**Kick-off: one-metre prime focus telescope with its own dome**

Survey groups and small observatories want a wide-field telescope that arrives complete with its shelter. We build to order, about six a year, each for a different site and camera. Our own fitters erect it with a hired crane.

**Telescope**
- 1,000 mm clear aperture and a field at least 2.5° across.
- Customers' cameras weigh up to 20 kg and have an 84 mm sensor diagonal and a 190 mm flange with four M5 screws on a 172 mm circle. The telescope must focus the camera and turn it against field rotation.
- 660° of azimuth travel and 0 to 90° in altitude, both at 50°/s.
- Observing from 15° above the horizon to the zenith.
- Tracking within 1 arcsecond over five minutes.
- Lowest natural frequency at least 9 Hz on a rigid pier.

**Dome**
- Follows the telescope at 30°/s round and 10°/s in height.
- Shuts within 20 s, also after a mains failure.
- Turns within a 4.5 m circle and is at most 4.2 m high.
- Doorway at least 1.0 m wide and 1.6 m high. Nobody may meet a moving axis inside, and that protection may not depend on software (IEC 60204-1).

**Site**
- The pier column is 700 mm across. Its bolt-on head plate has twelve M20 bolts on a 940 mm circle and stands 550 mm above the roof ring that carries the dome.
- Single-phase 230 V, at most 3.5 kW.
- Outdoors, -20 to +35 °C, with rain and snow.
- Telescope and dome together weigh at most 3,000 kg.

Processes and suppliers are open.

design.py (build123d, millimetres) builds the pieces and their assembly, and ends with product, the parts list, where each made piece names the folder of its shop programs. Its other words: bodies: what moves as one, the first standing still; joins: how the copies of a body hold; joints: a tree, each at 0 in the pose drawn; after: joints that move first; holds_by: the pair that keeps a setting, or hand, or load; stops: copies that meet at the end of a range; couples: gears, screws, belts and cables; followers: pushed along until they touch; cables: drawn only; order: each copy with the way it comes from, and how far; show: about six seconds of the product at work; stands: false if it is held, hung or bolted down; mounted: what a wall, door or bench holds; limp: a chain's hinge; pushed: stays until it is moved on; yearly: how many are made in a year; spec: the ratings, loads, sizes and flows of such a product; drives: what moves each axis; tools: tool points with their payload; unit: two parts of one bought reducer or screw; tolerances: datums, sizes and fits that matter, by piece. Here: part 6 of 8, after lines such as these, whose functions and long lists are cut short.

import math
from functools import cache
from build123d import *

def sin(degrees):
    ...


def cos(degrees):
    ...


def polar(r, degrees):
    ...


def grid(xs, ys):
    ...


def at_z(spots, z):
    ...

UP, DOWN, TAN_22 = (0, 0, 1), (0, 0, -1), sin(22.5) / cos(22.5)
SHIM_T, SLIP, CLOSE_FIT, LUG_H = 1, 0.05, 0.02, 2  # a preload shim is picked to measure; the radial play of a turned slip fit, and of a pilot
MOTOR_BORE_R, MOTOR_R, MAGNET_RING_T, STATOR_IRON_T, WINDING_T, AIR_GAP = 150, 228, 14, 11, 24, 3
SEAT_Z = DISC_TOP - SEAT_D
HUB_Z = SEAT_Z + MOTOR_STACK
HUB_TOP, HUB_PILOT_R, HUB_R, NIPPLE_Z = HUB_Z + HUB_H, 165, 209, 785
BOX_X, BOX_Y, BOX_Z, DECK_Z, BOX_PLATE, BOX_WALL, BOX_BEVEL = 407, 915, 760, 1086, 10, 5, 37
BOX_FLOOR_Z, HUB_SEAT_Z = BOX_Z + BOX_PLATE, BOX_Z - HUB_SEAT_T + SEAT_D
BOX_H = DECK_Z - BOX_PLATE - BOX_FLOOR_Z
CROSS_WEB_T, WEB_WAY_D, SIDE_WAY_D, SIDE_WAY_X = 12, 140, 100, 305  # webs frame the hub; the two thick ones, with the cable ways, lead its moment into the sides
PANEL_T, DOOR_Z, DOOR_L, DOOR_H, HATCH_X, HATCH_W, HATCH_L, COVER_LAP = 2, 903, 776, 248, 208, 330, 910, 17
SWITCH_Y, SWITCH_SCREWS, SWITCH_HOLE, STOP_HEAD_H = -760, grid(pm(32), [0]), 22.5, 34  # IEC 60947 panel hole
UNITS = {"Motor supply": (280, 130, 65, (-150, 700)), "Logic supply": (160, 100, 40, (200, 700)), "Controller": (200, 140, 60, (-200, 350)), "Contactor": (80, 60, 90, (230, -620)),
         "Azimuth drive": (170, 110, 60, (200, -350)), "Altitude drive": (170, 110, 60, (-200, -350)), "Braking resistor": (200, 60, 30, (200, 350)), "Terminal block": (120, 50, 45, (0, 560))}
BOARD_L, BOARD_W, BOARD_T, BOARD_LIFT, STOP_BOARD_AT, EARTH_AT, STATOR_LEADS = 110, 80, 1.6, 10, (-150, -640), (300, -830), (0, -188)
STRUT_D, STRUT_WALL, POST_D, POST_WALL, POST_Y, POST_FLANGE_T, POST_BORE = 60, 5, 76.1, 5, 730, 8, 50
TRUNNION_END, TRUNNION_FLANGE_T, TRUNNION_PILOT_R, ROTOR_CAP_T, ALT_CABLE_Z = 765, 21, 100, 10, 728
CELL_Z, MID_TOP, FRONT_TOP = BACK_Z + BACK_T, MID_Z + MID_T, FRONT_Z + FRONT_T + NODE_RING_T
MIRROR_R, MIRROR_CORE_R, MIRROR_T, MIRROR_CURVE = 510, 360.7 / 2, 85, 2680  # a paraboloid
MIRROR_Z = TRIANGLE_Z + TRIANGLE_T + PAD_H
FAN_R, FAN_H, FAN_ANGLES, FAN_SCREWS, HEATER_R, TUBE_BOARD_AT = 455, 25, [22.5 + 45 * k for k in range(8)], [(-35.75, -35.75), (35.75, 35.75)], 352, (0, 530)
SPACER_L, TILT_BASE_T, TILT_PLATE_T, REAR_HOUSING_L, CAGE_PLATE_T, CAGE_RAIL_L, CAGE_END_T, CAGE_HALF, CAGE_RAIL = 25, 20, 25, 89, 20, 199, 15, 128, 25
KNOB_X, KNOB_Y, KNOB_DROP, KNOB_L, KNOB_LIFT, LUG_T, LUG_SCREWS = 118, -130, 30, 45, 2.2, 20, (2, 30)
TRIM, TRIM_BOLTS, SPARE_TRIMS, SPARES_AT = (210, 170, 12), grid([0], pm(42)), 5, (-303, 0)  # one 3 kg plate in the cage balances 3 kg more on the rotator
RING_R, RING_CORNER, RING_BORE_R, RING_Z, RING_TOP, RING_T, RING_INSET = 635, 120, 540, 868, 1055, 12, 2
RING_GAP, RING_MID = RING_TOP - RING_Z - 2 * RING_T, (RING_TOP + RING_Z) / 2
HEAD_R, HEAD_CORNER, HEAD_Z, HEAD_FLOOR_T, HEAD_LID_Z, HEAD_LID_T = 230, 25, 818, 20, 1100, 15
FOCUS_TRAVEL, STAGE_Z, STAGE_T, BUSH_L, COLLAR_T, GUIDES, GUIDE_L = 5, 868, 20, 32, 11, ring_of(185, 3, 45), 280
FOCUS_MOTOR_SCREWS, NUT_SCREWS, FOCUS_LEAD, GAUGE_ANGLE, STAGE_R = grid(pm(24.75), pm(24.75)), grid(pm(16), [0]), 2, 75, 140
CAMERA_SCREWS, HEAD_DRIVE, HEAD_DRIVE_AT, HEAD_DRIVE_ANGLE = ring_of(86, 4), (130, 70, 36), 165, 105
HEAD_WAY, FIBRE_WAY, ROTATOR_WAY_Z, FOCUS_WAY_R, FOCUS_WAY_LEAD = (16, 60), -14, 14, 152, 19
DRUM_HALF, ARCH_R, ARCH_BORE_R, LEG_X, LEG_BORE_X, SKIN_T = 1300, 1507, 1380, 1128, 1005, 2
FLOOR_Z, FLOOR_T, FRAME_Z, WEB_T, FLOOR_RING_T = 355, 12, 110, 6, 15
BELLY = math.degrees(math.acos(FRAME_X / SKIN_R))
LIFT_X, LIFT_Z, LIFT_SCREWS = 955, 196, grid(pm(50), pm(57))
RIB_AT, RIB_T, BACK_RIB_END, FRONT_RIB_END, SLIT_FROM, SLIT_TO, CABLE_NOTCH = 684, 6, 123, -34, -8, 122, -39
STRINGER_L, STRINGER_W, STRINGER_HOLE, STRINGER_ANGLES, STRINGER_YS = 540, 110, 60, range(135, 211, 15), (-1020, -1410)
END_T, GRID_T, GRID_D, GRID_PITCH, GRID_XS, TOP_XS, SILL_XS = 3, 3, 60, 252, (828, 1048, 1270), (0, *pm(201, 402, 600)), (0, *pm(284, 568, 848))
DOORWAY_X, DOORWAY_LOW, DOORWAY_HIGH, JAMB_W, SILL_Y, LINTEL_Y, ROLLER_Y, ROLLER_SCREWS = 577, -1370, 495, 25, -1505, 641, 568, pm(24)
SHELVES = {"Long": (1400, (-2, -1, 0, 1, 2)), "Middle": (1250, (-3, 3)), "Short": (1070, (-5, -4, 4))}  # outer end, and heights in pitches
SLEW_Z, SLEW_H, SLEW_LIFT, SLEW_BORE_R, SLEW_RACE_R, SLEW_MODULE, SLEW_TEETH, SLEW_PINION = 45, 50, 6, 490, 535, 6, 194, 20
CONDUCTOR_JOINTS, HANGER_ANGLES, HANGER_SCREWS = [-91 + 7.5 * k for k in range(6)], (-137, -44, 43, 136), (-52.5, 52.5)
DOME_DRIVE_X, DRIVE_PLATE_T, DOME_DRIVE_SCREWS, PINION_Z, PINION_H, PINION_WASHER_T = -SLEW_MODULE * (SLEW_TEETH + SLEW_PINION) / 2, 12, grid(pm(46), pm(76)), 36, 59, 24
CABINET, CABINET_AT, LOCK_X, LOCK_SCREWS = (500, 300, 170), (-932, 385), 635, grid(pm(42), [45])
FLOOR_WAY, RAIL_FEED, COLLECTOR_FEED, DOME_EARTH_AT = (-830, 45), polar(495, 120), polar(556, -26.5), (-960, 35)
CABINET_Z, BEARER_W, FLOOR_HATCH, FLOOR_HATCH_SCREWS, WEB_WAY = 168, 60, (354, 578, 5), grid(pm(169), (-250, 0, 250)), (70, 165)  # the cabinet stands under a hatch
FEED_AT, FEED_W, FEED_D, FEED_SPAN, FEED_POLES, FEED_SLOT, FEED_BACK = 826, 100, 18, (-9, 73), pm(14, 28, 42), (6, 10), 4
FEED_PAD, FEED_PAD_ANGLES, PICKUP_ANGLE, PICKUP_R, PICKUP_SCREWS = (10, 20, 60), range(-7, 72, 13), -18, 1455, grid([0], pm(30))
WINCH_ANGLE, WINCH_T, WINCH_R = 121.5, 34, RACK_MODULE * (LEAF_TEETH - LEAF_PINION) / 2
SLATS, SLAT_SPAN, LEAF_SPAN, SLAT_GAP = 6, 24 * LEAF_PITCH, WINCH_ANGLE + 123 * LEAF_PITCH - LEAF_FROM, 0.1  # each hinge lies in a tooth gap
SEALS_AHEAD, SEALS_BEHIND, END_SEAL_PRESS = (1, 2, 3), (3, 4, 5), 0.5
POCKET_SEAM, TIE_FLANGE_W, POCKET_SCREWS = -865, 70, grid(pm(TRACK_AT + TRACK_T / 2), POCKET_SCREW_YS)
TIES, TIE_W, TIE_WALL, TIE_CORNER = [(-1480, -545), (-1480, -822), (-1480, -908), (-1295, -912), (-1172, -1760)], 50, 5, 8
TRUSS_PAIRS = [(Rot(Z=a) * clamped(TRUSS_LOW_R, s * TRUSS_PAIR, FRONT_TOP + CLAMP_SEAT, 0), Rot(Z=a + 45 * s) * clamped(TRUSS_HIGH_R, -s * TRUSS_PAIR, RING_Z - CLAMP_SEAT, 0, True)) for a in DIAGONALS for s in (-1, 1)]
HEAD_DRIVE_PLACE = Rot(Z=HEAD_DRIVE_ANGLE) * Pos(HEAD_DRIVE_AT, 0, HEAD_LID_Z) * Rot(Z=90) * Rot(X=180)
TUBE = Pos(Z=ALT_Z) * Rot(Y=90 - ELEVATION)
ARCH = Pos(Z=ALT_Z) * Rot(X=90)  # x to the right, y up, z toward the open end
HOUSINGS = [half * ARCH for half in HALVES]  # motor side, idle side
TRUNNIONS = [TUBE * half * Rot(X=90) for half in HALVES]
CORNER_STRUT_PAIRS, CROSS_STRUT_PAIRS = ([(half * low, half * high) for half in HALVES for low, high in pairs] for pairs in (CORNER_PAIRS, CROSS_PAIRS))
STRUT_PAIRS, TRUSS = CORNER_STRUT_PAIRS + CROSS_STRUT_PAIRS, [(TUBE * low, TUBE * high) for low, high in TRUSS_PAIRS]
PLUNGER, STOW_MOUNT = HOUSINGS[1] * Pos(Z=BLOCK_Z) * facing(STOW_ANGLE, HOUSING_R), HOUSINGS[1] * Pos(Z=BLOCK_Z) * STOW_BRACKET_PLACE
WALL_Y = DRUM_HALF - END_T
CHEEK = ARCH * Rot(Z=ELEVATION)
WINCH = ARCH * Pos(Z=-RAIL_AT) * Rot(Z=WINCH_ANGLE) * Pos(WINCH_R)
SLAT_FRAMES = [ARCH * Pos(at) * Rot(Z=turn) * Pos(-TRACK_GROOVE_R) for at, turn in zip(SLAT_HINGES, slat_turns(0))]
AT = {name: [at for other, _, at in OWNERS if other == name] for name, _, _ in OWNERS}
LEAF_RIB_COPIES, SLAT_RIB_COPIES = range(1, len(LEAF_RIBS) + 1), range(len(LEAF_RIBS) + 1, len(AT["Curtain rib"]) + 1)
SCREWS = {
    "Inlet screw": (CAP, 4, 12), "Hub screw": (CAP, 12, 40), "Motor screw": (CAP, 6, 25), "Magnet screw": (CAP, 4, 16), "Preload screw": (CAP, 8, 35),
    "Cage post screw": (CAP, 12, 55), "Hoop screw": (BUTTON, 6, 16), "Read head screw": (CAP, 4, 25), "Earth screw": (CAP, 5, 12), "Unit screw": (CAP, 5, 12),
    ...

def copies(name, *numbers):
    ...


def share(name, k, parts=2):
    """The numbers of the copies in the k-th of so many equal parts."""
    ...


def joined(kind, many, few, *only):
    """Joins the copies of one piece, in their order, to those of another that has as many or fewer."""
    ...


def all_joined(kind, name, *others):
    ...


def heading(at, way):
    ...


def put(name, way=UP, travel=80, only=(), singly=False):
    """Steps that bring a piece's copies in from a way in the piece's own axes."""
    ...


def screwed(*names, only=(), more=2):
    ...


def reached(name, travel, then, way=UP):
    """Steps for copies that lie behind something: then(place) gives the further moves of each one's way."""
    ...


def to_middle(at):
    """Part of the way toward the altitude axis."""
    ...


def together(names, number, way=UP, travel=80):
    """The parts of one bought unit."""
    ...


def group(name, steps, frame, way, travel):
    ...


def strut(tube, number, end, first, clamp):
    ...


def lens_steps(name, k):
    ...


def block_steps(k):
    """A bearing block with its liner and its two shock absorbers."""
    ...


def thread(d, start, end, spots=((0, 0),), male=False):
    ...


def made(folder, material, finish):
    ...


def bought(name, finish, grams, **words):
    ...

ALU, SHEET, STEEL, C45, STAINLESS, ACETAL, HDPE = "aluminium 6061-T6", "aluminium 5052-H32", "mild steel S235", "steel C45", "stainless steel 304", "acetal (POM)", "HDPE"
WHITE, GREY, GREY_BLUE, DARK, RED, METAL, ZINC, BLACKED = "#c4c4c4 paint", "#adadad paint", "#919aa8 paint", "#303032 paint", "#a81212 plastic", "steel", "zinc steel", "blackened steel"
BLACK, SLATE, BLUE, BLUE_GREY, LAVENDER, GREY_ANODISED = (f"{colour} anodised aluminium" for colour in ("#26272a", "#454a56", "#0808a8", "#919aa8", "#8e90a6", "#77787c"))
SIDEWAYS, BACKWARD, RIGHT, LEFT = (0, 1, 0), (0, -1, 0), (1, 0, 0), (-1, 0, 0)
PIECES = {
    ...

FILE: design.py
    "Push knob": bought("knurled thumb screw M8 x 45", METAL, 160, threads=thread(8, 0, KNOB_LIFT - KNOB_L, male=True)),
    "Rear spacer": made("rear_spacer", STEEL, GREY_BLUE),
    "Tilt base": made("tilt_base", STEEL, DARK),

    "Tilt seat": bought("spacer 26 x 11 x 12", METAL, 41),
    "Tilt plate": made("tilt_plate", STEEL, DARK),
    "Rear housing": made("rear_housing", ALU, GREY_ANODISED),
    "Cage plate": made("cage_plate", ALU, BLUE_GREY),
    "Cage rail": made("cage_rail", ALU, BLUE_GREY),
    "Cage end": made("cage_end", ALU, BLUE_GREY),
    "Feed-through": bought("bulkhead fibre feed-through M16", METAL, 90, threads=thread(16, 0, -CAGE_END_T - 19, male=True)),
    "Cable gland": bought("cable gland M16", "dark grey plastic", 20, threads=thread(16, 0, -CAGE_END_T - 10, male=True)),
    "Trim weight": made("trim_weight", STEEL, GREY_BLUE),
    "Cable blade": made("cable_blade", SHEET, DARK),
    "Low truss block": made("clamp_block", ALU, BLACK),
    "Truss tube": bought("carbon fibre tube 65 x 60, cut to length", "#3a3a3c plastic", 430),
    "Truss end": made("truss_end", ALU, GREY_ANODISED),
    "Low truss cap": made("clamp_cap", ALU, BLUE),
    "High truss block": made("clamp_block", ALU, BLACK),
    "High truss cap": made("clamp_cap", ALU, BLUE),
    "Ring flange": made("ring_flange", ALU, BLACK),
    "Ring post": made("ring_post", ALU, BLACK),
    "Ring wall": made("ring_wall", SHEET, BLACK),
    "Vane": made("vane", ALU, BLACK),
    "Vane washer": made("vane_washer", ALU, GREY_ANODISED),
    "Head floor": made("head_floor", ALU, BLACK),
    "Head wall": made("head_wall", SHEET, BLACK),
    "Head lid": made("head_lid", ALU, BLACK),
    "Head drive": bought("four-axis servo drive 48 V 6 A with brake outputs", "#24408a paint", 380),
    "Shroud": made("shroud", SHEET, DARK),
    "Shroud plate": made("shroud_plate", SHEET, DARK),
    "Shroud post": made("shroud_post", ALU, BLACK),
    "Front barrel": made("front_barrel", ALU, BLACK),
    "Rear barrel": made("rear_barrel", ALU, BLACK),
    "First lens": bought("coated crown glass lens 260 mm", "clear", 3500, material="glass"),
    "Second lens": bought("coated crown glass lens 180 mm", "clear", 1460, material="glass"),
    "Third lens": bought("coated low-dispersion glass lens 148 mm", "clear", 820, material="glass"),
    "Fourth lens": bought("coated low-dispersion glass lens 132 mm", "clear", 860, material="glass"),
    "First cord": {"bought": "ORING 256x2"},
    "First lens ring": made("first_lens_ring", ALU, BLACK),
    "Second cord": {"bought": "ORING 176x2"},
    "Second lens ring": made("second_lens_ring", ALU, BLACK),
    "Third cord": {"bought": "ORING 144x2"},
    "Third lens ring": made("third_lens_ring", ALU, BLACK),
    "Fourth cord": {"bought": "ORING 128x2"},
    "Fourth lens ring": made("fourth_lens_ring", ALU, BLACK),
    "Guide rod": bought("hardened ground shaft 12 x 280, one end tapped M6", METAL, 245, threads=thread(6, 0, 15)),
    "Lower collar": bought("clamping shaft collar 12 mm", BLACKED, 38, threads=[{"male": False, "d": 4, "pitch": 0.7, "from": [10, -0.8, COLLAR_T / 2], "to": [10, -9, COLLAR_T / 2]}]),
    "Upper collar": bought("clamping shaft collar 12 mm", BLACKED, 38, threads=[{"male": False, "d": 4, "pitch": 0.7, "from": [10, -0.8, COLLAR_T / 2], "to": [10, -9, COLLAR_T / 2]}]),
    "Focus motor": bought("braked servo motor 48 V 200 W with ball screw 12 x 2", "black plastic", 1400),
    "Focus read head": bought("absolute linear encoder read head 5 V, 50 nm", "black plastic", 20),
    "Focus screw": bought("braked servo motor 48 V 200 W with ball screw 12 x 2", METAL, 100),
    "Focus nut": bought("braked servo motor 48 V 200 W with ball screw 12 x 2", METAL, 120, threads=thread(4, 0, -8, NUT_SCREWS)),
    "Focus stage": made("focus_stage", ALU, BLACK),
    "Ball bushing": bought("linear ball bushing LME12UU", METAL, 45),
    "Focus scale": bought("self-adhesive linear encoder scale 20 mm", METAL, 1),
    "Rotator housing": made("rotator_housing", ALU, BLACK),
    "Rotator stator": bought("frameless torque motor 230 x 170, 48 V 5 A", "copper", 1500),
    "Rotator bearing outer": bought("sealed crossed roller bearing RB17020", METAL, 1200),
    "Bearing retainer": made("bearing_retainer", ALU, BLACK),
    "Rotator read head": bought("absolute encoder read head 5 V, 26 bit", "black plastic", 25),
    "Slider screw": bought("shoulder screw 6 x 6, M5", METAL, 5, threads=thread(5, 0, -7, male=True)),
    "Camera sleeve": made("camera_sleeve", ALU, BLACK),
    "Rotator bearing inner": bought("sealed crossed roller bearing RB17020", METAL, 1000),
    "Rotator rotor": bought("frameless torque motor 230 x 170, 48 V 5 A", METAL, 1100),
    "Rotator encoder ring": bought("absolute encoder ring 212 mm, stainless", METAL, 300),
    "Camera": bought("cooled CMOS camera, 84 mm field, 24 V 4 A, with fibre port", "#303848 paint", 4500),
    "Stop finger": {"bought": "ISO2338 6x24"},
    "Stop slider": made("stop_slider", STAINLESS, "stainless steel"),
    "Slewing ring inner": bought("sealed slewing bearing 980 x 1176, module 6, 194 teeth", "grey steel", 52000),
    "Drum foot": made("drum_foot", SHEET, GREY),
    "Ring drum": made("ring_drum", SHEET, GREY),
    "Drum flange": made("drum_flange", SHEET, GREY),
    "Floor half": made("floor_half", SHEET, GREY),
    "Floor ring": made("floor_ring", SHEET, GREY_BLUE),
    "Floor beam": made("floor_beam", SHEET, GREY),
    "Left web": made("left_web", SHEET, GREY),
    "Right web": made("right_web", SHEET, GREY),
    "Middle web": made("middle_web", SHEET, GREY),
    "Drive web": made("drive_web", SHEET, GREY),
    "Cabinet bearer": made("cabinet_bearer", SHEET, GREY),
    "Drive plate": made("drive_plate", SHEET, GREY),
    "Lock plate": made("lock_plate", SHEET, GREY_BLUE),
    "Back rib": made("back_rib", SHEET, GREY),
    "Front rib": made("front_rib", SHEET, GREY),
    "Back stringer": made("stringer", SHEET, GREY),
    "Cable bush": bought("nylon cable bush 30 mm", "grey plastic", 3),
    "Floor bush": bought("nylon cable bush 50 mm", "grey plastic", 9),
    "Front stringer": made("stringer", SHEET, GREY),
    "Back end rib": made("back_end_rib", SHEET, GREY),
    "Front end rib": made("front_end_rib", SHEET, GREY),
    "End hoop": made("end_hoop", SHEET, GREY),
    "Pocket skin": made("pocket_skin", SHEET, GREY),
    "Leg skin": made("leg_skin", SHEET, GREY),
    "Back belly": made("back_belly", SHEET, GREY),
    "Front belly": made("front_belly", SHEET, GREY),
    "Arch skin": made("arch_skin", SHEET, GREY),
    "Roof skin": made("roof_skin", SHEET, GREY),
    "Lower wall": made("lower_wall", SHEET, GREY),
    "Upper wall": made("upper_wall", SHEET, GREY),
    "Sill upright": made("sill_upright", SHEET, GREY),
    "Sill shelf": made("sill_shelf", SHEET, GREY),
    "Door jamb": made("door_jamb", ALU, GREY_BLUE),
    "Door sill": made("door_sill", SHEET, GREY_BLUE),
    "Inner upright": made("inner_upright", SHEET, GREY),
    "Middle upright": made("middle_upright", SHEET, GREY),
    "Outer upright": made("outer_upright", SHEET, GREY),
    "Top upright": made("top_upright", SHEET, GREY),
    "Long shelf": made("long_shelf", SHEET, GREY),
    "Middle shelf": made("middle_shelf", SHEET, GREY),
    "Short shelf": made("short_shelf", SHEET, GREY),
    "Stub shelf": made("stub_shelf", SHEET, GREY),
    "Top shelf": made("top_shelf", SHEET, GREY),
    "Roller door": bought("roller door 1154 wide, rolled up", "#a8b0c4 paint", 9000, threads=[t for way in (-1, 1) for t in thread(6, way * DOORWAY_X, way * (DOORWAY_X - 14), grid(ROLLER_SCREWS, [0]))]),
    "Lifting pan": bought("recessed lifting ring 1 t", BLACKED, 1550, threads=thread(6, 0, -10, LIFT_SCREWS)),
    "Lifting ring": bought("recessed lifting ring 1 t", METAL, 250),
    "Hanger": bought("six-pole conductor rail hanger clip with brass inserts", "dark grey plastic", 110, threads=[{"male": False, "d": 5, "pitch": 0.8, "from": [SLEW_BORE_R, 0, z], "to": [SLEW_BORE_R + 8.9, 0, z]} for z in HANGER_SCREWS]),
    "Earth rail": bought("insulated earth conductor rail, curved to R500", "#1c7a1c plastic", 900),
    "Live rail": bought("insulated conductor rail 25 A, curved to R500", "#8c1010 plastic", 900),
    "Rail joint": bought("conductor rail joint clip with feed terminal", "#8e9ab0 plastic", 30),
    "Dome cabinet": bought("sealed drive cabinet 230 V, two servo drives with brake outputs, safety relay, and closing battery 300 W that also feeds the stop loop 24 V", GREY, 18000),
    "Floor hatch": made("floor_hatch", SHEET, GREY),
    "Dome earth lug": bought("toothed ring terminal M5", "brass", 3),
    "Stow switch": bought("retro-reflective home sensor 24 V", "#8e90a8 paint", 700),
    "Dome gearmotor": bought("braked servo gearmotor 230 V 750 W, planetary 50:1, absolute encoder", "#8e90a8 paint", 17000),
    "Dome drive washer": {"bought": "ISO7089 M10"},
    "Dome drive nut": {"bought": "ISO4032 M10"},
    "Track": made("track", ALU, BLUE_GREY),
    "End track": made("end_track", ALU, BLUE_GREY),
    "Sealing washer": bought("stainless sealing washer 6.4 x 18 with a bonded EPDM face", METAL, 2),
    "Lifting eye": made("lifting_eye", SHEET, GREY),
    "Pocket plate": made("pocket_plate", ALU, GREY_BLUE),
    "Pocket head": made("pocket_head", ALU, GREY_BLUE),
    "Pocket tie": made("pocket_tie", ALU, GREY_BLUE),
    "Tie flange": made("tie_flange", SHEET, GREY_BLUE),
    "Stop pin": bought("polyurethane-sleeved stop pin 18 x 9, M6", "black plastic", 8, threads=thread(6, 0, -7, male=True)),
    "Slit kerb": bought("self-adhesive EPDM strip 6 x 4, cut to length", "black rubber", 95, material="rubber"),
    "Shutter rail": made("shutter_rail", ALU, LAVENDER),
    "Rail splice": made("rail_splice", ALU, LAVENDER),
    "Rail shoe": made("rail_shoe", ALU, LAVENDER),
    "Rail stay": made("rail_stay", SHEET, GREY_BLUE),
    "Limit magnet": bought("neodymium magnet N42 20 x 15 x 5", "nickel", 11),
    "Shoe nut": {"bought": "ISO4032 M8"},
    "Shutter rack": made("shutter_rack", STAINLESS, "stainless steel"),
    "Duct arm": made("duct_arm", SHEET, GREY_BLUE),
    "Duct cap": made("duct_cap", SHEET, GREY_BLUE),
    "Air duct": made("air_duct", ALU, GREY_BLUE),
    "Leaf gearmotor": bought("braked servo gearmotor 230 V 200 W, offset shaft 60:1, absolute encoder", "#8a8e96 paint", 6500),
    "Nut plate": made("nut_plate", STAINLESS, "stainless steel"),
    "Leaf switch": bought("self-adhesive magnetic limit switch 24 V, 40 mm range", "grey plastic", 15),
    "Feed pad": made("feed_pad", ALU, GREY),
    "Feed rail": bought("six-pole insulated conductor rail 230 V 25 A with end feed, curved to R1497", "#26272a plastic", 2800),
    "Safety edge": bought("self-adhesive pressure-sensitive safety edge 50 x 12, 8k2, cut to length", "black rubber", 550, material="rubber"),
    "Door switch": bought("guard-locking door switch 24 V with two safety contacts and escape release", RED, 350),
    "Door stop body": bought("emergency stop button 22 mm with key release, IP66, 24 V, break contact", "dark grey plastic", 130),
    "Door stop head": bought("emergency stop button 22 mm with key release, IP66, 24 V, break contact", RED, 30),
    "Door stop nut": {"bought": "ISO4032 M5"},
    "Dome shaft": bought("braked servo gearmotor 230 V 750 W, planetary 50:1, absolute encoder", METAL, 1200, threads=thread(12, PINION_Z - FRAME_Z + 1, PINION_Z - FRAME_Z + 31)),
    "Dome pinion": made("dome_pinion", C45, BLACKED),
    "Pinion washer": made("pinion_washer", C45, BLACKED),
    "Shutter cheek": made("shutter_cheek", SHEET, GREY_BLUE),
    "Inner cheek": made("inner_cheek", SHEET, DARK),
    "Shutter bar": made("shutter_bar", SHEET, GREY_BLUE),
    "Shutter skin": made("shutter_skin", SHEET, DARK),
    "Guide roller": bought("flanged sealed track roller 26 mm", METAL, 160),
    "Window plate": made("window_plate", SHEET, GREY_BLUE),
    "Shutter gearmotor": bought("braked servo gearmotor 230 V 200 W with built-in drive, planetary 50:1, absolute encoder", "#807e78 paint", 4600),
    "Limit switch": bought("magnetic limit switch 24 V, 40 mm range", "#a4a8b0 paint", 90),
    "Shutter collector": bought("six-pole sprung current collector 230 V 25 A", "#8e9ab0 plastic", 260),
    "Shutter shaft": bought("braked servo gearmotor 230 V 200 W with built-in drive, planetary 50:1, absolute encoder", METAL, 150),
    "Shutter pinion": made("shutter_pinion", C45, BLACKED),
    "Leaf skin": made("leaf_skin", SHEET, GREY_BLUE),
    "Leaf bar": made("leaf_bar", SHEET, GREY_BLUE),
    "Curtain rib": made("curtain_rib", SHEET, GREY_BLUE),
    "Leaf roller": bought("sealed cam follower KR19", METAL, 30, threads=thread(8, -20, -10, male=True)),
    "Roller sleeve": bought("stainless spacer sleeve 8 x 12 x 6", METAL, 3),
    "Roller nut": {"bought": "ISO4032 M8"},
    "Leaf rack": made("leaf_rack", STAINLESS, "stainless steel"),
    "Slat skin": made("slat_skin", SHEET, GREY_BLUE),
    "Slat bar": made("slat_bar", SHEET, GREY_BLUE),
    "Hinge lug": made("hinge_lug", SHEET, GREY_BLUE),
    "Hinge rib": made("hinge_rib", SHEET, GREY_BLUE),
    "Slat rack": made("slat_rack", STAINLESS, "stainless steel"),
    "Slat seal": bought("self-adhesive EPDM lip seal 30 x 2, cut to length", "black rubber", 100, material="rubber"),
    "End seal": bought("self-adhesive EPDM wiper seal 6 x 5.5, cut to length", "black rubber", 25, material="rubber"),
    "Leaf shaft": bought("braked servo gearmotor 230 V 200 W, offset shaft 60:1, absolute encoder", METAL, 190),
    "Leaf pinion": made("leaf_pinion", C45, BLACKED),
    **{name: {"bought": f"{standard} M{d}x{length}"} for name, (standard, d, length) in SCREWS.items()},
}

# Every screw is set with medium thread locker. The mirror cell's pivots are drawn only onto their wave washers (2.6 high when free), so that rockers and triangles can rock.
JOINS = [
    *joined("press", "Spindle dowel", "Base disc"), *joined("glue", "Motor winding", "Stator iron"),
    *joined("press", "Azimuth bearing cup", "Azimuth hub"), *joined("press", "Azimuth bearing cone", "Spindle"),
    *joined("glue", "Azimuth encoder ring", "Preload ring"), *joined("glue", "Altitude encoder ring", "Rotor hub", 1),
    *[[f"Altitude bearing {part}-{k}", f"{seat}-{side}", join] for part, seat, join in (("outer", "Bearing liner", "glue"), ("inner", "Trunnion", "press")) for k, side in ((1, 1), (2, 2), (3, 1))],
    *joined("press", "V-ring", "Trunnion"), *joined("glue", "Post chock", "Housing foot"), *joined("glue", "Housing chock", "Housing foot"), *joined("press", "Housing dowel", "Bearing block", 2, 1),
    # TIG welds of base box, posts and struts
    *all_joined("weld", "Box floor", "Hub seat", "Skirt", "Stop lug", "Bulkhead", "Cross web", "Hub web", "Box side", "Box end"), *all_joined("weld", "Keel", "Skirt", "Box floor"),
    *all_joined("weld", "Box side", "Box end", "Bulkhead", "Cross web", "Box deck"), *all_joined("weld", "Cross web", "Hub web", "Box deck"), *joined("weld", "Stop post", "Base disc"),
    *joined("weld", "Post flange", "Centre post"),
    *[[f"Strut end-{2 * k + end}", tube, "weld"] for k, tube in enumerate(copies("Corner strut") + copies("Cross strut")) for end in (1, 2)],
    *[[f"Strut end-{k}", cap, "clamp"] for k, cap in zip([*range(1, 17), *range(18, 25, 2), *range(17, 24, 2)], copies("Fork cap") + copies("Inner cap"))],
    *[[f"Truss end-{2 * k + end}", f"{level} truss cap-{k + 1}", "clamp"] for k in range(len(TRUSS)) for end, level in ((1, "Low"), (2, "High"))],
    *joined("glue", "Truss end", "Truss tube"), *joined("press", "Mirror pad", "Triangle"), *joined("press", "Side pad", "Side post"), *joined("press", "Triangle pin", "Back plate"),
    *all_joined("glue", "Mirror", "Mirror heater", "Mirror sensor"),
    *all_joined("weld", "Tower tube", "Tower foot", "Tower deck"), *all_joined("weld", "Tower rod", "Tower deck", "Stop ring", "Baffle cone"),
    *all_joined("weld", "Cage rail", "Cage plate", "Cage end"), *joined("weld", "Shroud", "Shroud plate"),
    *joined("clamp", "Lower collar", "Guide rod"), *joined("clamp", "Upper collar", "Guide rod"), *joined("glue", "Ball bushing", "Focus stage"),
    *joined("glue", "Focus scale", "Focus stage"), *joined("glue", "Focus read head", "Head floor"), *joined("glue", "Rotator stator", "Rotator housing"),
    *all_joined("glue", "Camera sleeve", "Rotator rotor", "Rotator encoder ring", "Rotator bearing inner"), *joined("glue", "Rotator bearing outer", "Rotator housing"), *joined("press", "Stop finger", "Camera sleeve"),
    # MIG welds of the dome: stitch welds in its frame, and unbroken seal welds wherever a skin meets a skin, the wall or the floor
    *all_joined("weld", "Ring drum", "Drum foot", "Drum flange"), *all_joined("weld", "Floor half", "Floor beam", "Floor ring", "Lock plate", "Pocket skin", "Leg skin"),
    *[[f"{web}-{k}", f"Floor beam-{beam + side}", "weld"] for beam, web in enumerate(("Left web", "Middle web", "Right web"), 1) for k in (1, 2) for side in (0, 1)],
    *all_joined("weld", "Cabinet bearer", "Floor beam-1", "Floor beam-2"),
    *all_joined("weld", "Drive web", "Floor beam-1", "Floor beam-2", "Drive plate"), *joined("weld", "Drive plate", "Floor beam", 2), *joined("weld", "Back rib", "Floor half"), *joined("weld", "Front rib", "Floor half"),
    *[join for side in ("Back", "Front") for rib in ("rib", "end rib") for join in joined("weld", f"{side} stringer", f"{side} {rib}")], *joined("weld", "Front stringer", "Leg skin"),
    *[[stringer, skin, "weld"] for stringer, skin in zip(copies("Back stringer"), [skin for k in (3, 2) for skin in 3 * copies("Arch skin", k) + 3 * copies("Back belly") + 2 * copies("Pocket skin")])],
    *all_joined("weld", "Back rib", "Pocket skin", "Back belly", "Roof skin"), *all_joined("weld", "Front rib", "Leg skin", "Front belly"),
    *all_joined("weld", "Back end rib", "Pocket skin", "Back belly"), *joined("weld", "Back end rib", "Arch skin", 3, 2), *all_joined("weld", "Front end rib", "Leg skin", "Front belly"),
    *joined("weld", "Back end rib", "Floor half"), *joined("weld", "Front end rib", "Floor half"), *all_joined("weld", "End hoop", "Arch skin-4"),
    *[[f"End hoop-{k}", other, "weld"] for k, others in ((1, ("Front belly-1", "Front end rib-1", "End hoop-2")), (2, ("Arch skin-3", "Back end rib-1"))) for other in others],
    *all_joined("weld", "Back belly", "Roof skin", "Pocket skin", "Arch skin-2", "Arch skin-3"), *all_joined("weld", "Roof skin", "Arch skin-2", "Arch skin-3"), *joined("weld", "Front belly", "Leg skin"),
    *[[f"Arch skin-{a}", other, "weld"] for a, others in ((1, ("Front belly-1", "Arch skin-2", "Upper wall-1")), (2, ("Back rib-2", "Upper wall-1")), (3, ("Back rib-1", "Arch skin-4")), (4, ("Front belly-1",))) for other in others],
    *all_joined("weld", "Lower wall", "Floor half-2", "Upper wall", "Pocket skin", "Leg skin", "Back belly", "Front belly", "Sill upright", "Sill shelf", "Door jamb", "Door sill", "Inner upright", "Middle upright", "Outer upright"),
    *all_joined("weld", "Upper wall", "Top upright", "Top shelf", "Stub shelf"),
    *[[f"{kind} shelf-{2 * k + side}", "Upper wall-1" if row >= 0 else "Lower wall-1", "weld"] for kind, (_, rows) in SHELVES.items() for k, row in enumerate(rows) for side in (1, 2)],
    *joined("weld", "Pocket head", "Pocket plate"), *[[tie, f"Pocket {'head' if y > POCKET_SEAM else 'plate'}-{k}", "weld"] for tie, (_, y) in zip(copies("Pocket tie"), TIES) for k in (1, 2)],
    *[[flange, other, "weld"] for flange, (k, (tie, (_, y))) in zip(copies("Tie flange"), grid((1, 2), list(zip(copies("Pocket tie"), TIES)))) for other in (tie, f"Pocket {'head' if y > POCKET_SEAM else 'plate'}-{k}")],
    *joined("weld", "Air duct", "Duct arm"), *joined("weld", "Duct cap", "Duct arm"),
    *all_joined("weld", "Inner cheek", "Shutter skin", "Shutter bar", "Window plate"), *joined("weld", "Shutter bar", "Shutter skin"),
    *joined("weld", "Leaf bar", "Leaf skin"), *[[f"Curtain rib-{k}", other, "weld"] for k in LEAF_RIB_COPIES for other in copies("Leaf skin") + copies("Leaf bar")],
    *[join for name in ("Slat bar", "Hinge lug", "Hinge rib") for join in joined("weld", name, "Slat skin")], *joined("weld", "Hinge lug", "Hinge rib"), *joined("weld", "Slat bar", "Curtain rib", *SLAT_RIB_COPIES),
    *joined("weld", "Slat skin", "Curtain rib", *SLAT_RIB_COPIES), *joined("glue", "Slat seal", "Slat skin", *SEALS_AHEAD, *SEALS_BEHIND), *joined("glue", "End seal", "Curtain rib", 1, SLAT_RIB_COPIES[-1]),
    *joined("glue", "Leaf switch", "Roof skin"), *joined("glue", "Slit kerb", "Arch skin", 4, 1), *joined("glue", "Safety edge", "Front belly"),
    *[[pad, "Arch skin-4" if a > 0 else "Front belly-1", "weld"] for pad, a in zip(copies("Feed pad"), FEED_PAD_ANGLES)],
    # The stays are tacked with the rails as their jig, before the shell is painted; the order fits them in one go
    *[[stay, skin, "weld"] for stay, skin in zip(copies("Rail stay"), copies("Front belly", 1, 1) + copies("Arch skin", 4, 1, 4, 1, 3, 2))],
    *[[magnet, seat, "glue"] for magnet, seat in zip(copies("Limit magnet"), copies("Shutter rail", 1, 2) + copies("Leaf skin") + copies("Slat skin", SLATS))],
    *joined("press", "Cable bush", "Back stringer", *range(9, 17)), *joined("press", "Floor bush", "Floor half", 2),
    *[[rail, f"Hanger-{3 if k % 2 == 0 else 1}", "clamp"] for k, rail in enumerate(copies("Earth rail") + copies("Live rail"))],
    *[[clip, rail, "clamp"] for clip, rail in zip(copies("Rail joint"), copies("Earth rail") + copies("Live rail"))], *joined("clamp", "Collector", "Collector post"),
    # A key carries each pinion's torque, and retaining compound keeps it on its shaft
    *joined("glue", "Shutter pinion", "Shutter shaft"), *joined("glue", "Leaf pinion", "Leaf shaft"),
]

# The hub is let down against the magnets' pull of 9 kN on a screw jack that stands on the spindle
AZIMUTH_STEPS = [
    *put("Base disc"), *put("Stop post"), *put("Mains inlet"), *screwed("Inlet screw"), *put("Spindle"), *screwed("Spindle screw"), *put("Spindle dowel", travel=40),
    *put("Azimuth magnet ring", travel=220), *screwed("Azimuth ring screw"), *put("Azimuth magnet"), *screwed("Azimuth magnet screw"),
    *put("Nilos ring", DOWN, 170, only=[1]), *together(("Azimuth bearing cone", "Azimuth bearing cup"), 1, travel=170),
    *group("hub", [*put("Azimuth hub"), *put("Azimuth stop ring", DOWN), *put("Stator iron", only=[1]), *screwed("Stator screw", only=share("Stator screw", 1)), *put("Motor winding", only=[1])], Rot(), UP, 200),
    *together(("Azimuth bearing cone", "Azimuth bearing cup"), 2), *put("Nilos ring", only=[2]), *put("Preload shim"), *put("Preload ring"), *screwed("Preload screw"), *put("Azimuth encoder ring"),
    *put("Read head"), *screwed("Read head screw"),
]
FORK_STEPS = [
    *group("base box", [*put("Box floor"), *put("Hub seat", DOWN), *put("Stop lug", DOWN), *put("Skirt", SIDEWAYS), *put("Keel", DOWN), *[step for name in ("Bulkhead", "Cross web", "Hub web", "Box side") for step in put(name, SIDEWAYS)],
                        *put("Box end", DOWN), *put("Box deck"), *put("Azimuth buffer", travel=25)], Rot(), UP, 250),
    *put("Grease nipple", travel=15), *[step | {"turn": {"at": [SPARES_AT[0] + TRIM[1] / 2, 0, BOX_FLOOR_Z + k * TRIM[2]], "axis": SIDEWAYS, "angle": 90}}
                                       for k in range(1, SPARE_TRIMS + 1) for step in put("Trim weight", travel=BOX_H + 20, only=[k])], *put("Spare screw", travel=BOX_H + 50),
    *put("Hub screw", travel=150, singly=True), *[step for name in ("Motor supply", "Logic supply", "Terminal block", "Controller", "Contactor", "Servo drive", "Braking resistor") for step in put(name, travel=110)],
    *put("Unit screw", travel=150, singly=True), *put("Earth lug"), *put("Earth screw"), *put("Stop board standoff"), *put("Stop board"), *screwed("Stop board screw", more=100),
    *together(("Stop button body", "Stop button head"), 1), *together(("Isolator body", "Isolator knob"), 1), *screwed("Switch screw"),
    *[step for k in (1, 2) for step in group(f"post {k}", put("Centre post", only=[k]) + put("Post flange", DOWN, only=(2 * k - 1, 2 * k)), Rot(), UP, 80)],
    *put("Post chock"), *put("Housing foot"), *screwed("Post screw"), *put("Deck block"), *reached("Deck block screw", 130, lambda at: [(-at.X / 5, 0, 0)]), *put("Foot block"), *screwed("Foot block screw"),
    *[step for k, (low, _) in enumerate(CROSS_STRUT_PAIRS, 1) for step in strut("Cross strut", k, "Strut end", 2 * (len(CORNER_STRUT_PAIRS) + k) - 1, low)],
    *put("Inner cap", SIDEWAYS), *screwed("Inner cap screw", more=12), *put("Cross block", BACKWARD, 150), *screwed("Cross block screw"),
    *[step for k, (low, _) in enumerate(CORNER_STRUT_PAIRS, 1) for step in strut("Corner strut", k, "Strut end", 2 * k - 1, low)],
    *put("Fork cap", SIDEWAYS), *screwed("Fork cap screw", more=12),
    *[step for k, (panel, n) in enumerate((panel, n) for panel in ("Access panel", "Hatch") for n in (1, 2)) for step in group(
        f"{panel.lower()} {n}", put(panel, only=[n]) + put("Handle", only=(2 * k + 1, 2 * k + 2)) + screwed("Handle screw", only=range(4 * k + 1, 4 * k + 5)), AT[panel][n - 1], UP, 60)],
    *screwed("Cover screw"), *put("Housing chock"),
]
HOUSING_STEPS = [
    *put("V-ring", travel=180), *[step for k in (1, 2) for step in together(("Altitude bearing inner", "Altitude bearing outer"), k, travel=160)],
    *group("block 1", block_steps(1), HOUSINGS[0], UP, 200),
    *group("block 2", [*block_steps(2), *group("lock", put("Stow bracket") + together(("Stow plunger", "Stow pin"), 1), STOW_MOUNT, UP, 60), *screwed("Stow screw")], HOUSINGS[1], UP, 200),
    *together(("Altitude bearing inner", "Altitude bearing outer"), 3, travel=100), *put("Bearing spacer", travel=140), *put("Rotor shim"),
    *put("Stator iron", only=[2]), *screwed("Stator screw", only=share("Stator screw", 2)), *put("Motor winding", only=[2]),
    *group("rotor", [*put("Rotor hub", only=[1]), *put("Altitude encoder ring"), *put("Altitude magnet ring"), *screwed("Altitude ring screw"), *put("Altitude magnet"), *screwed("Altitude magnet screw")], TRUNNIONS[0], UP, 100),
    *put("Rotor hub", only=[2]), *screwed("Rotor screw"), *put("Motor case", travel=100),
    *group("cover", [*put("Housing cover"), *put("Altitude read head", DOWN), *screwed("Altitude head screw")], ARCH, UP, 80), *put("Idle cover"), *screwed("Case screw"),
    *[step for k, at in enumerate(HOUSINGS) for row in [share("Panel socket", k + 1)] for step in group(f"plug panel {k + 1}", put("Plug panel", only=[k + 1]) + put("Panel socket", only=row) + put("Socket nut", only=row), at, UP, 60)],
    *put("Encoder hatch"), *screwed("Plug panel screw"), *put("Lifting lug"),
]
CELL_STEPS = [
    *put("Back plate"), *put("Knob lug", SIDEWAYS), *screwed("Lug screw"), *put("Fan"), *screwed("Fan screw"), *put("Tube board standoff"), *put("Tube board"), *screwed("Tube board screw"),
    *put("Triangle pin"), *put("Mirror jack"), *put("Rocker seat"), *put("Rocker"), *put("Rocker spring"), *screwed("Rocker screw"),
    *put("Triangle seat"), *put("Triangle"), *put("Triangle spring"), *screwed("Triangle screw"), *put("Mirror pad"), *put("Edge post"),
    *put("Side post"), *screwed("Edge post screw"), *put("Side pad", travel=30),
    *group("mirror", [*put("Mirror"), *put("Mirror heater"), *put("Mirror sensor")], TUBE, UP, 150), *put("Edge pad"), *screwed("Edge pad screw"),
    *group("tower", [*put("Tower foot"), *put("Tower tube"), *put("Tower deck"), *put("Tower rod"), *put("Stop ring", travel=320, singly=True), *put("Baffle cone", DOWN, 120)], TUBE, UP, 200), *screwed("Tower screw"),
]
REAR_STEPS = [
    *put("Rear spacer", DOWN), *put("Tilt base", DOWN), *screwed("Spacer screw"), *put("Push knob"), *put("Tilt seat", DOWN), *put("Tilt plate", DOWN), *screwed("Tilt screw"), *put("Rear housing", DOWN),
    *group("cage", [*put("Cage plate"), *put("Cage rail", DOWN), *put("Cage end", DOWN), *put("Feed-through"), *put("Cable gland")], TUBE, DOWN, 80), *screwed("Cage screw"),
    reached("Trim weight", 30, lambda at: [[260 * v for v in heading(TUBE, RIGHT)]])[-1], *reached("Trim screw", 27, lambda at: [(0, math.copysign(120, at.Y), 0)]), *put("Cable blade"), *screwed("Blade screw"),
]
STAGE_STEPS = [
    *put("Focus stage"), *put("Ball bushing"), *put("Focus scale", RIGHT),
    *group("rotator", [*put("Rotator housing"), *put("Rotator stator", DOWN), *together(("Rotator bearing outer", "Rotator bearing inner"), 1), *put("Bearing retainer"), *put("Camera sleeve"),
                       *put("Rotator rotor", DOWN), *put("Stop finger", travel=30), *put("Stop slider", RIGHT, 20), *put("Slider screw", travel=20), *put("Rotator encoder ring"), *put("Rotator read head"), *screwed("Rotator head screw")], TUBE, UP, 80),
    *screwed("Rotator screw"), *put("Camera"), *screwed("Camera screw"),
]
HEAD_STEPS = [
    *put("Head floor"), *put("Guide rod"), *screwed("Lower rod screw"), *put("Lower collar", travel=280), *screwed("Lower collar screw", more=10),
    *put("Head wall", BACKWARD, 270, singly=True), *screwed("Head floor screw"), *put("Vane", RIGHT), *reached("Vane screw", 40, lambda at: [[300 * v for v in heading(TUBE, UP)]]),
    *group("front corrector", [*put("Front barrel"), *lens_steps("First", 0), *lens_steps("Second", 1)], TUBE, DOWN, 80),
    *group("rear corrector", [*put("Rear barrel"), *lens_steps("Third", 2), *lens_steps("Fourth", 3)], TUBE, UP, 300), *screwed("Barrel screw"),
    *put("Focus read head", travel=270), *[step for k in (1, 2, 3) for step in together(("Focus motor", "Focus screw", "Focus nut"), k, DOWN, 100)], *screwed("Focus motor screw"),
    *group("stage", STAGE_STEPS, TUBE, UP, 270), *screwed("Nut screw"),
    *[step for k in (1, 2, 3) for step in group(f"collar {k}", put("Upper collar", only=[k]) + screwed("Upper collar screw", only=[k], more=10), TUBE, UP, 230)],
    *group("lid", [*put("Head lid"), *put("Head drive"), *screwed("Head drive screw")], TUBE, UP, 80), *screwed("Head lid screw"),
    *put("Shroud post", DOWN), *group("shroud", [*put("Shroud plate"), *put("Shroud", SIDEWAYS)], TUBE, DOWN, 130), *screwed("Shroud screw"),
]
TOP_STEPS = [
    *put("Ring flange", only=[1]), *put("Ring post", SIDEWAYS), *put("Ring wall", BACKWARD), *screwed("Lower post screw", "Lower wall screw"),
    *group("head", HEAD_STEPS, TUBE, UP, 450), *put("Vane washer"), *screwed("Vane bolt", "Vane middle bolt"), *put("Ring flange", only=[2]), *screwed("Upper post screw", "Upper wall screw"),
]
TUBE_STEPS = [
    *put("Node ring"), *put("Front ring", DOWN), *put("Low truss block"), *screwed("Low block screw"), *put("Corner post", SIDEWAYS), *screwed("Front corner screw"), *put("Trunnion plate", BACKWARD), *put("Node plate", BACKWARD), *screwed("Front frame screw"),
    *put("Mid ring", DOWN, 380), *screwed("Mid frame screw"), *put("Trunnion"),
    *[step for name in ("Wide panel", "Narrow panel", "Upper panel", "Strip panel") for step in put(name)], *screwed("Panel screw"), *put("Stop sector"),
    *[step for name in ("Trunnion screw", "Sector screw") for step in reached(name, 55, lambda at: [(0, -at.Y / 2, 0), [500 * v for v in heading(TUBE, UP)]])], *HOUSING_STEPS,
    *group("cell", CELL_STEPS, TUBE, DOWN, 850), *screwed("Back corner screw"), *REAR_STEPS,
    *[step for k, (low, _) in enumerate(TRUSS, 1) for step in strut("Truss tube", k, "Truss end", 2 * k - 1, low)], *put("Low truss cap", SIDEWAYS), *screwed("Low cap screw", more=12),
    *put("High truss block", BACKWARD, 40), *put("High truss cap", SIDEWAYS), *screwed("High cap screw", more=12), *group("top end", TOP_STEPS, TUBE, UP, 280),
    *reached("High block screw", 40, lambda at: [((TUBE * Pos(Z=RING_Z + RING_T)).position - at) / 4, [300 * v for v in heading(TUBE, UP)]]),
]
DRUM_STEPS = [
    *put("Drum foot"), *put("Ring drum", BACKWARD), *put("Drum flange"), *put("Hanger", RIGHT), *screwed("Hanger screw", more=100),
    *put("Earth rail", SIDEWAYS, 250), *put("Live rail", SIDEWAYS, 250), *put("Rail joint", RIGHT),
]
SHELL_STEPS = [
    *put("Floor half", DOWN, only=[1]), *put("Floor half", only=[2]), *put("Floor ring"), *put("Lock plate"), *put("Floor beam", BACKWARD), *put("Cabinet bearer", DOWN),
    *[step for name in ("Left web", "Middle web", "Right web", "Drive web") for step in put(name, BACKWARD, 250)], *put("Drive plate", DOWN),
    *put("Back rib", SIDEWAYS), *put("Front rib", SIDEWAYS),
    *[step for name, half in (("Back stringer", 8), ("Front stringer", 2)) for step in put(name, BACKWARD, only=range(1, half + 1)) + put(name, SIDEWAYS, only=range(half + 1, 2 * half + 1))],
    *[step for name in ("Back end rib", "Front end rib") for step in put(name, only=[1]) + put(name, DOWN, only=[2])], *put("End hoop", singly=True), *put("Cable bush", travel=30), *put("Floor bush"),
    *group("end wall", [*put("Lower wall"), *put("Upper wall", SIDEWAYS), *put("Sill upright", SIDEWAYS), *put("Sill shelf", SIDEWAYS), *put("Door jamb", BACKWARD), *put("Door sill"),
                        *[step for name in ("Inner upright", "Middle upright", "Outer upright", "Top upright", "Long shelf", "Middle shelf", "Short shelf", "Stub shelf", "Top shelf") for step in put(name, SIDEWAYS)]], Rot(), SIDEWAYS, 80),
    *put("Pocket skin", DOWN), *put("Leg skin"), *put("Back belly", DOWN), *put("Front belly", (sin(BELLY), 0, -cos(BELLY))), *put("Roof skin", (sin(29), 0, -cos(29))), *put("Arch skin", (sin(45), 0, -cos(45)), singly=True),
    *put("Feed pad", LEFT),
]
CARRIAGE_STEPS = [
    *put("Shutter rail", only=(1, 2), singly=True), *put("Rail splice", DOWN, only=[1]), *screwed("Splice screw", only=range(1, 5)),
    *put("Shutter rack"), *screwed("Rack screw", "Rail screw"), *put("Limit magnet", only=(1, 2)),
    *group("carriage", [*put("Shutter skin"), *put("Inner cheek", LEFT), *put("Shutter bar", LEFT), *put("Window plate", DOWN)], CHEEK, DOWN, 200),
    *group("far rail", [*put("Shutter rail", only=(3, 4), singly=True), *put("Rail splice", only=[2]), *screwed("Splice screw", only=range(5, 9))], CHEEK, DOWN, 80),
    *put("Stop pin", travel=20, only=range(5, 9)), *put("Shutter cheek", only=[1]), *put("Shutter cheek", DOWN, only=[2]), *screwed("Window screw"), *put("Guide roller"), *screwed("Roller screw"), *put("Limit switch"), *screwed("Limit screw"),
    *put("Shutter pinion", LEFT, 120), *together(("Shutter gearmotor", "Shutter shaft"), 1, DOWN), *screwed("Shutter drive screw"),
]
CURTAIN_STEPS = [
    *put("Leaf skin"), *put("Leaf bar", (*polar(-1, LEAF_SPAN / 2), 0)), *put("Curtain rib", LEFT, only=LEAF_RIB_COPIES), *put("Limit magnet", only=[3]),
    *[step for k, at in enumerate(SLAT_FRAMES, 1) for step in group(
        f"slat {k}", put("Slat skin", only=[k]) + [step for name in ("Slat bar", "Hinge lug", "Hinge rib") for step in put(name, LEFT, only=share(name, k, SLATS))]
        + put("Curtain rib", LEFT, only=[SLAT_RIB_COPIES[k - 1]]), at, SIDEWAYS, 40)],
    *put("Leaf roller", travel=30), *reached("Roller sleeve", 18, to_middle, DOWN), *reached("Roller nut", 12, to_middle),
    *put("Leaf rack", (*polar(-1, LEAF_SPAN / 2), 0)), *put("Slat rack", (*polar(-1, SLAT_SPAN / 2), 0)), *screwed("Leaf rack screw"), *put("Slat seal", RIGHT), *put("End seal", LEFT), *put("Limit magnet", only=[4]),
]
DOME_STEPS = [
    *together(("Slewing ring outer", "Slewing ring inner"), 1), *group("ring drum", DRUM_STEPS, Rot(), UP, 80), *screwed("Slewing screw", more=15), *put("Cage post"),
    *group("collectors", [*put("Collector post"), *put("Collector", LEFT)], AT["Collector"][0], RIGHT, 60), *screwed("Cage post screw", more=15), *put("Cage hoop"), *screwed("Hoop screw"),
    *group("dome shell", SHELL_STEPS, Rot(), UP, 260), *screwed("Drum screw"),
    *together(("Dome gearmotor", "Dome shaft"), 1, travel=330), *put("Dome drive washer", DOWN), *screwed("Dome drive screw"), *put("Dome drive nut", travel=20),
    *put("Dome pinion", DOWN), *put("Pinion washer", DOWN), *screwed("Pinion screw"),
    *reached("Dome cabinet", 220, lambda at: [(400, 0, 0)]), *put("Cabinet screw", travel=200), *put("Dome earth lug"), *screwed("Dome earth screw"), *reached("Floor hatch", 80, lambda at: [(400, 0, 0)]), *screwed("Floor hatch screw"),
    *put("Stow switch"), *screwed("Stow switch screw"), *[step for k in (1, 2, 3, 4) for step in together(("Lifting pan", "Lifting ring"), k, DOWN)],
    *screwed("Pan screw"), *put("Roller door", SIDEWAYS), *screwed("Door screw"), *put("Door switch"), *screwed("Door switch screw"),
    *together(("Door stop body", "Door stop head"), 1), *screwed("Door stop screw"), *put("Door stop nut", travel=20),
    *put("Track", DOWN, only=range(5, 9), singly=True), *put("End track", DOWN, only=[2]), *put("Pocket plate", DOWN, only=[2]), *put("Pocket head", DOWN, only=[2]),
    *put("Stop pin", only=(3, 4)), *put("Slit kerb", (*polar(1, (SLIT_FROM + SLIT_TO) / 2), 0)), *put("Leaf switch"), *group("curtain", CURTAIN_STEPS, Rot(), BACKWARD, 1450),
    *put("Track", DOWN, only=range(1, 5), singly=True), *group("end track", put("End track", only=[1]) + put("Stop pin", only=[1]), ARCH, UP, 80),
    *group("pocket plate", put("Pocket plate", only=[1]) + put("Stop pin", only=[2]), ARCH, UP, 80), *put("Pocket head", only=[1]),
    *put("Sealing washer", travel=200), *screwed("Track screw", "Pocket screw", more=200), *put("Pocket tie", travel=1480), *put("Tie flange"),
    *put("Lifting eye", RIGHT), *screwed("Eye screw"), *put("Safety edge", (*polar(-1, SLIT_FROM), 0)), *group("shutter", CARRIAGE_STEPS, Rot(), BACKWARD, 2100),
    *reached("Feed rail", 15, lambda at: [(0, -600, 0)], (*polar(-1, sum(FEED_SPAN) / 2), 0)), *screwed("Feed screw", more=20), *put("Shutter collector", LEFT, 250), *screwed("Collector screw"),
    *put("Rail shoe", (*polar(-1, BACK_RIB_END), 0), 300), *reached("Shoe screw", 30, to_middle), *put("Rail stay", LEFT, 250), *reached("Stay screw", 27, to_middle),
    *[step for k in (1, 2) for step in group(f"duct {k}", put("Duct arm", only=[k]) + put("Duct cap", only=[k]) + put("Air duct", DOWN, only=[k]), AT["Duct cap"][k - 1], (*polar(-1, (137, -48)[k - 1]), 0), 200)],
    *reached("Shoe bolt", 35, to_middle), *reached("Shoe nut", 20, to_middle), *put("Nut plate", (*polar(-1, WINCH_ANGLE), 0), 200), *put("Leaf pinion", LEFT, 300),
    {"put": ["Leaf gearmotor-1", "Leaf shaft-1"], "path": [[0, 200, 0], *map(list, to_middle(WINCH.position))]}, *reached("Leaf drive screw", 58, lambda at: [(0, 0, -400)]),
]

def cable(d, *legs, finish="black rubber"):
    """Straight runs between the points of each leg (body, frame, points), with the corners bent to four diameters."""
    way = [(body, (frame * Pos(p)).position) for body, frame, points in legs for p in points]
    runs = [b - a for (_, a), (_, b) in zip(way, way[1:])]
    through = [(*way[0], runs[0])]
    room = [run.length * (0.47 if 0 < k < len(runs) - 1 else 0.9) for k, run in enumerate(runs)]
    for k, ((body, at), before, after) in enumerate(zip(way[1:], runs, runs[1:])):
        back = min(max(4 * d * math.tan(math.radians(before.get_angle(after)) / 2), d), *room[k:k + 2])
        through += [(body, at - before.normalized() * back, before), (body, at + after.normalized() * back, after)]
    through.append((*way[-1], runs[-1]))
    return {"d": d, "finish": finish, "through": [[body, [round(v, 2) for v in at], [round(v, 4) for v in ahead.normalized()]] for body, at, ahead in through]}


def coil(r, start, end, z0, z1=None, step=30):
    """Corners of a run round the z axis."""
    count = math.ceil(abs(end - start) / step)
    return [(*polar(r, start + (end - start) * k / count), z0 + (z1 - z0 if z1 else 0) * k / count) for k in range(count + 1)]


def terminal(name, along):
    _, _, high, (x, y) = UNITS[name]
    return x + along, y, BOX_FLOOR_Z + high


def raised(level, start, *spots):
    """Up from a terminal, and on at that level."""
    return [start, *at_z([start[:2], *spots], level)]


def in_box(d, level, start, end, *spots):
    return cable(d, ("fork", WORLD, [*raised(level, start, *spots, end[:2]), end]))

def stop_board(x, y):
    return STOP_BOARD_AT[0] + x, STOP_BOARD_AT[1] + y, BOX_FLOOR_Z + BOARD_LIFT + BOARD_T


def tube_board(x, y):
    return TUBE_BOARD_AT[0] + x, TUBE_BOARD_AT[1] + y, CELL_Z + BOARD_LIFT + BOARD_T


def from_head_drive(along, level):
    return "tube", TUBE * HEAD_DRIVE_PLACE, [(along, 0, HEAD_DRIVE[2]), (along, 0, HEAD_LID_Z - level)]


def from_cabinet(u, v, level):
    """Out of the cabinet's end, through the web and up through the floor."""
    x, y, z = FLOOR_WAY[0] + u, FLOOR_WAY[1] + v, FRAME_Z + WEB_WAY[1] - v
    return "dome", WORLD, [(x, CABINET_AT[1] - CABINET[0] / 2, z), (x, y, z), (x, y, FLOOR_Z + level)]


def up_the_truss(r, aside, x):
    """Out of the mirror box at that radius, along a truss tube, and up to the height at which it follows a vane."""
    return [*coil(r, 103, 130, -40, 80, 9), (*polar(r, 130), FRONT_TOP + 50), *[at + Vector(0, 0, aside) for at in BESIDE_TRUSS], *[(x, RING_BORE_R - 12, z) for z in (RING_Z - 10, RING_MID + HEAD_WAY[1])]]


def round_trunnion(x, y):
    """A clock-spring loop round the idle trunnion takes up the altitude's swing."""
    return [("fork", HOUSINGS[1], [(0, -250, POST_Y + y), *coil(LOOP_R, -120, -240, POST_Y + y)]),
            ("tube", TRUNNIONS[1], [*coil(LOOP_R - 15, 30, -60, ALT_CABLE_Z + y), (x, -LOOP_R + 15, ALT_CABLE_Z), (x, -45, ALT_CABLE_Z), (x, -45, ALT_CABLE_Z - 105), (x, -45, MIRROR_R + 12)])]


def up_the_spindle(r, turns, x, y, step):
    """From the inlet in a coil that opens and closes with the azimuth."""
    return "ground", WORLD, [(x, y, SEAT_Z + 30), (x, y, SEAT_Z + 60), (*polar(0.85 * r, 35), SEAT_Z + 100), *coil(r, 90, 90 + 360 * turns, SEAT_Z + 115, HUB_TOP + 45, step)]


def fan_chain(x, angles):
    way = 1 if angles[1] > angles[0] else -1
    side = lambda a, v: ("tube", TUBE * Rot(Z=a) * Pos(FAN_R, 0, CELL_Z + 12), [(0, y, 0) for y in v])
    first = cable(3, ("tube", TUBE, raised(CELL_Z + 40, tube_board(x, -30), (x, FAN_R))), side(angles[0], (-way * 70, -way * 40)))
    return [first] + [cable(3, side(a, (way * 40, way * 70)), side(b, (-way * 70, -way * 40))) for a, b in zip(angles, angles[1:])]


def to_mirror(x, r, angle, end_r, drop):
    """A lead round the back of the mirror's rim, and in to what is stuck there."""
    z = MIRROR_Z - 9
    return cable(3, ("tube", TUBE, [*raised(z, tube_board(x, -30)), *coil(r, 90 + math.copysign(8, angle - 90), angle, z, step=15), (*polar(end_r + 30, angle), z), (*polar(end_r, angle), MIRROR_Z - drop)]))


# Supply rails
#   230 V 16 A, behind the site's breaker: Mains inlet, coil in the spindle, Isolator, both fused supplies; earth to the Earth lug.
#   230 V 10 A for the dome, likewise: collectors, rails (earth, live and neutral, which also carry the data, and three for the stop loop), Dome cabinet; earth to the Dome earth lug.
#   230 V 2 A for the shutter: Dome cabinet, Feed rail (earth, live, neutral, two for the safe stop, one for data), Shutter collector, the gearmotor's built-in drive.
#   48 V 42 A: Motor supply, Contactor, both Servo drives (20 A rated and 40 A peak each; set to draw at most 1,500 W together), Terminal block, Head drive (6 A).
#   24 V 14 A: Logic supply, Controller 1 A, Stop board 0.6 A, Terminal block, Tube board 3.3 A, Camera 4 A.
#   5 V: from each drive to its encoders, and on the Tube board.
# Drivers and inputs
#   Azimuth and altitude motors, their temperature sensors and read heads: one Servo drive each, by the hub's hole and by the near post. They brake into the Braking resistor.
#   Three focus motors with their brakes and encoders, rotator motor, both read heads and the camera's 24 V: Head drive, fed over the idle trunnion, Tube board, a truss tube and a vane.
#   The camera's pictures: a 10 Gbit/s fibre of its own, the same way back to the Controller, and from there by the yellow network lead to the inlet.
#   Fans in two zones, three heaters and the mirror's sensor: Tube board.
#   Dome and leaf gearmotors with brakes and encoders, the Leaf switch, and the Stow switch, which looks at a reflector on the pier: Dome cabinet, one hybrid cable to each motor.
#   The shutter's brake, encoder and two Limit switches: its built-in drive. The Safety edge: the cabinet's safety relay, which stops the curtain and backs it off.
#   Stop loop: fed with 24 V by the cabinet's battery, the Stop button on the base box, the Door stop outside and the Door switch lie in series (blue lead: spindle, inlet, collectors, one rail out and one back), and hold two force-guided relays
#   on the Stop board. Their contacts switch the return of the cabinet's safety relay by the third rail, which stops dome, shutter and curtain, and they start the quick stop of both Servo drives.
#   Three seconds later, with the axes at rest, a third relay drops the Contactor, and the Door switch unlocks. No software lies in these ways.
#   In service the drives run only while the door is down and locked, and who goes in takes the Door stop's key along. Closing the loop starts nothing: the Controller must give a reset,
#   which passes through the Contactor's mirror contact.
WORLD, SWITCH_X, HARNESS_R, LOOP_R, GRID_Y = Rot(), BOX_X - 55, ARCH_R - STRINGER_W / 2, 205, WALL_Y - GRID_D - 5
BESIDE_TRUSS = [TRUSS_PAIRS[2][k].position * 0.92 + Vector(0, 0, z) for k, z in ((0, 110), (1, -20))]
CABLES = [
    cable(9, up_the_spindle(48, 5.5, 16, 0, 45),
          ("fork", WORLD, [(30, -60, DOOR_Z + 20), (30, SWITCH_Y + 7, DOOR_Z + 20), (SWITCH_X - 60, SWITCH_Y + 7, DOOR_Z), (SWITCH_X, SWITCH_Y + 7, DOOR_Z)])),
    cable(4, up_the_spindle(14, 8.5, -8, -6, 60), ("fork", WORLD, [(12, -8, HUB_TOP + 60), *raised(960, terminal("Controller", 60), (-20, 250), (12, 0))[::-1]]), finish="#d8b020 plastic"),
    cable(5, up_the_spindle(27, 7.5, 2, 12, 60), ("fork", WORLD, raised(940, stop_board(30, 30), (-10, -260), (10, -50))[::-1]), finish="#2848a0 plastic"),
    cable(5, ("ground", WORLD, [(0, 0, SEAT_Z - 40), (0, 0, SLEW_Z - 25), *[(*COLLECTOR_FEED, z) for z in (SLEW_Z - 25, SLEW_Z - 5)]]), finish="#2848a0 plastic"),
    cable(8, ("fork", WORLD, [(SWITCH_X, SWITCH_Y - 6, DOOR_Z + 4), (SIDE_WAY_X, SWITCH_Y - 6, DOOR_Z + 4), *raised(945, terminal("Logic supply", 45), (SIDE_WAY_X, 540), (SIDE_WAY_X, -650))[::-1]])),
    cable(4, ("fork", WORLD, [(SWITCH_X, SWITCH_Y - 3, DOOR_Z - 7), (EARTH_AT[0], SWITCH_Y - 3, DOOR_Z - 7), *raised(850, (EARTH_AT[0], EARTH_AT[1] + 14, BOX_FLOOR_Z + LUG_H))[::-1]]), finish="#58a020 plastic"),
    in_box(8, 930, terminal("Logic supply", 25), terminal("Motor supply", -60)),
    in_box(10, 960, terminal("Motor supply", 70), terminal("Contactor", -20), (-35, 420), (-35, -560)),
    in_box(8, 940, terminal("Contactor", 0), terminal("Azimuth drive", 45)),
    in_box(8, 900, terminal("Azimuth drive", -45), terminal("Altitude drive", 45)),
    in_box(6, 900, terminal("Azimuth drive", 30), terminal("Braking resistor", 30), (SIDE_WAY_X - 10, -260), (SIDE_WAY_X - 10, 260)),
    in_box(6, 945, terminal("Contactor", 20), terminal("Terminal block", 35), (52, -560), (52, 420)),
    in_box(6, 880, terminal("Logic supply", -40), terminal("Terminal block", 20)),
    in_box(6, 880, terminal("Terminal block", -35), terminal("Controller", 40)),
    in_box(5, 930, terminal("Terminal block", -20), stop_board(-30, 30), (-55, 400), (-55, -260), (-180, -440)),
    in_box(7, 900, stop_board(0, -30), terminal("Controller", -40), (-SIDE_WAY_X, -560), (-SIDE_WAY_X, 260)),
    in_box(5, 880, stop_board(0, 30), terminal("Altitude drive", 10)),
    in_box(7, 910, stop_board(30, -30), terminal("Contactor", -10)),
    cable(5, ("fork", WORLD, [*raised(DOOR_Z, stop_board(-30, -30), (-290, SWITCH_Y)), (-SWITCH_X, SWITCH_Y, DOOR_Z)])),
    in_box(5, 930, terminal("Controller", -20), terminal("Altitude drive", -45), (-SIDE_WAY_X, 260), (-SIDE_WAY_X, -260)),
    in_box(5, 925, terminal("Altitude drive", 25), terminal("Azimuth drive", -25)),
    in_box(9, 895, terminal("Azimuth drive", 0), (*STATOR_LEADS, HUB_Z - STATOR_IRON_T), (0, -270)),
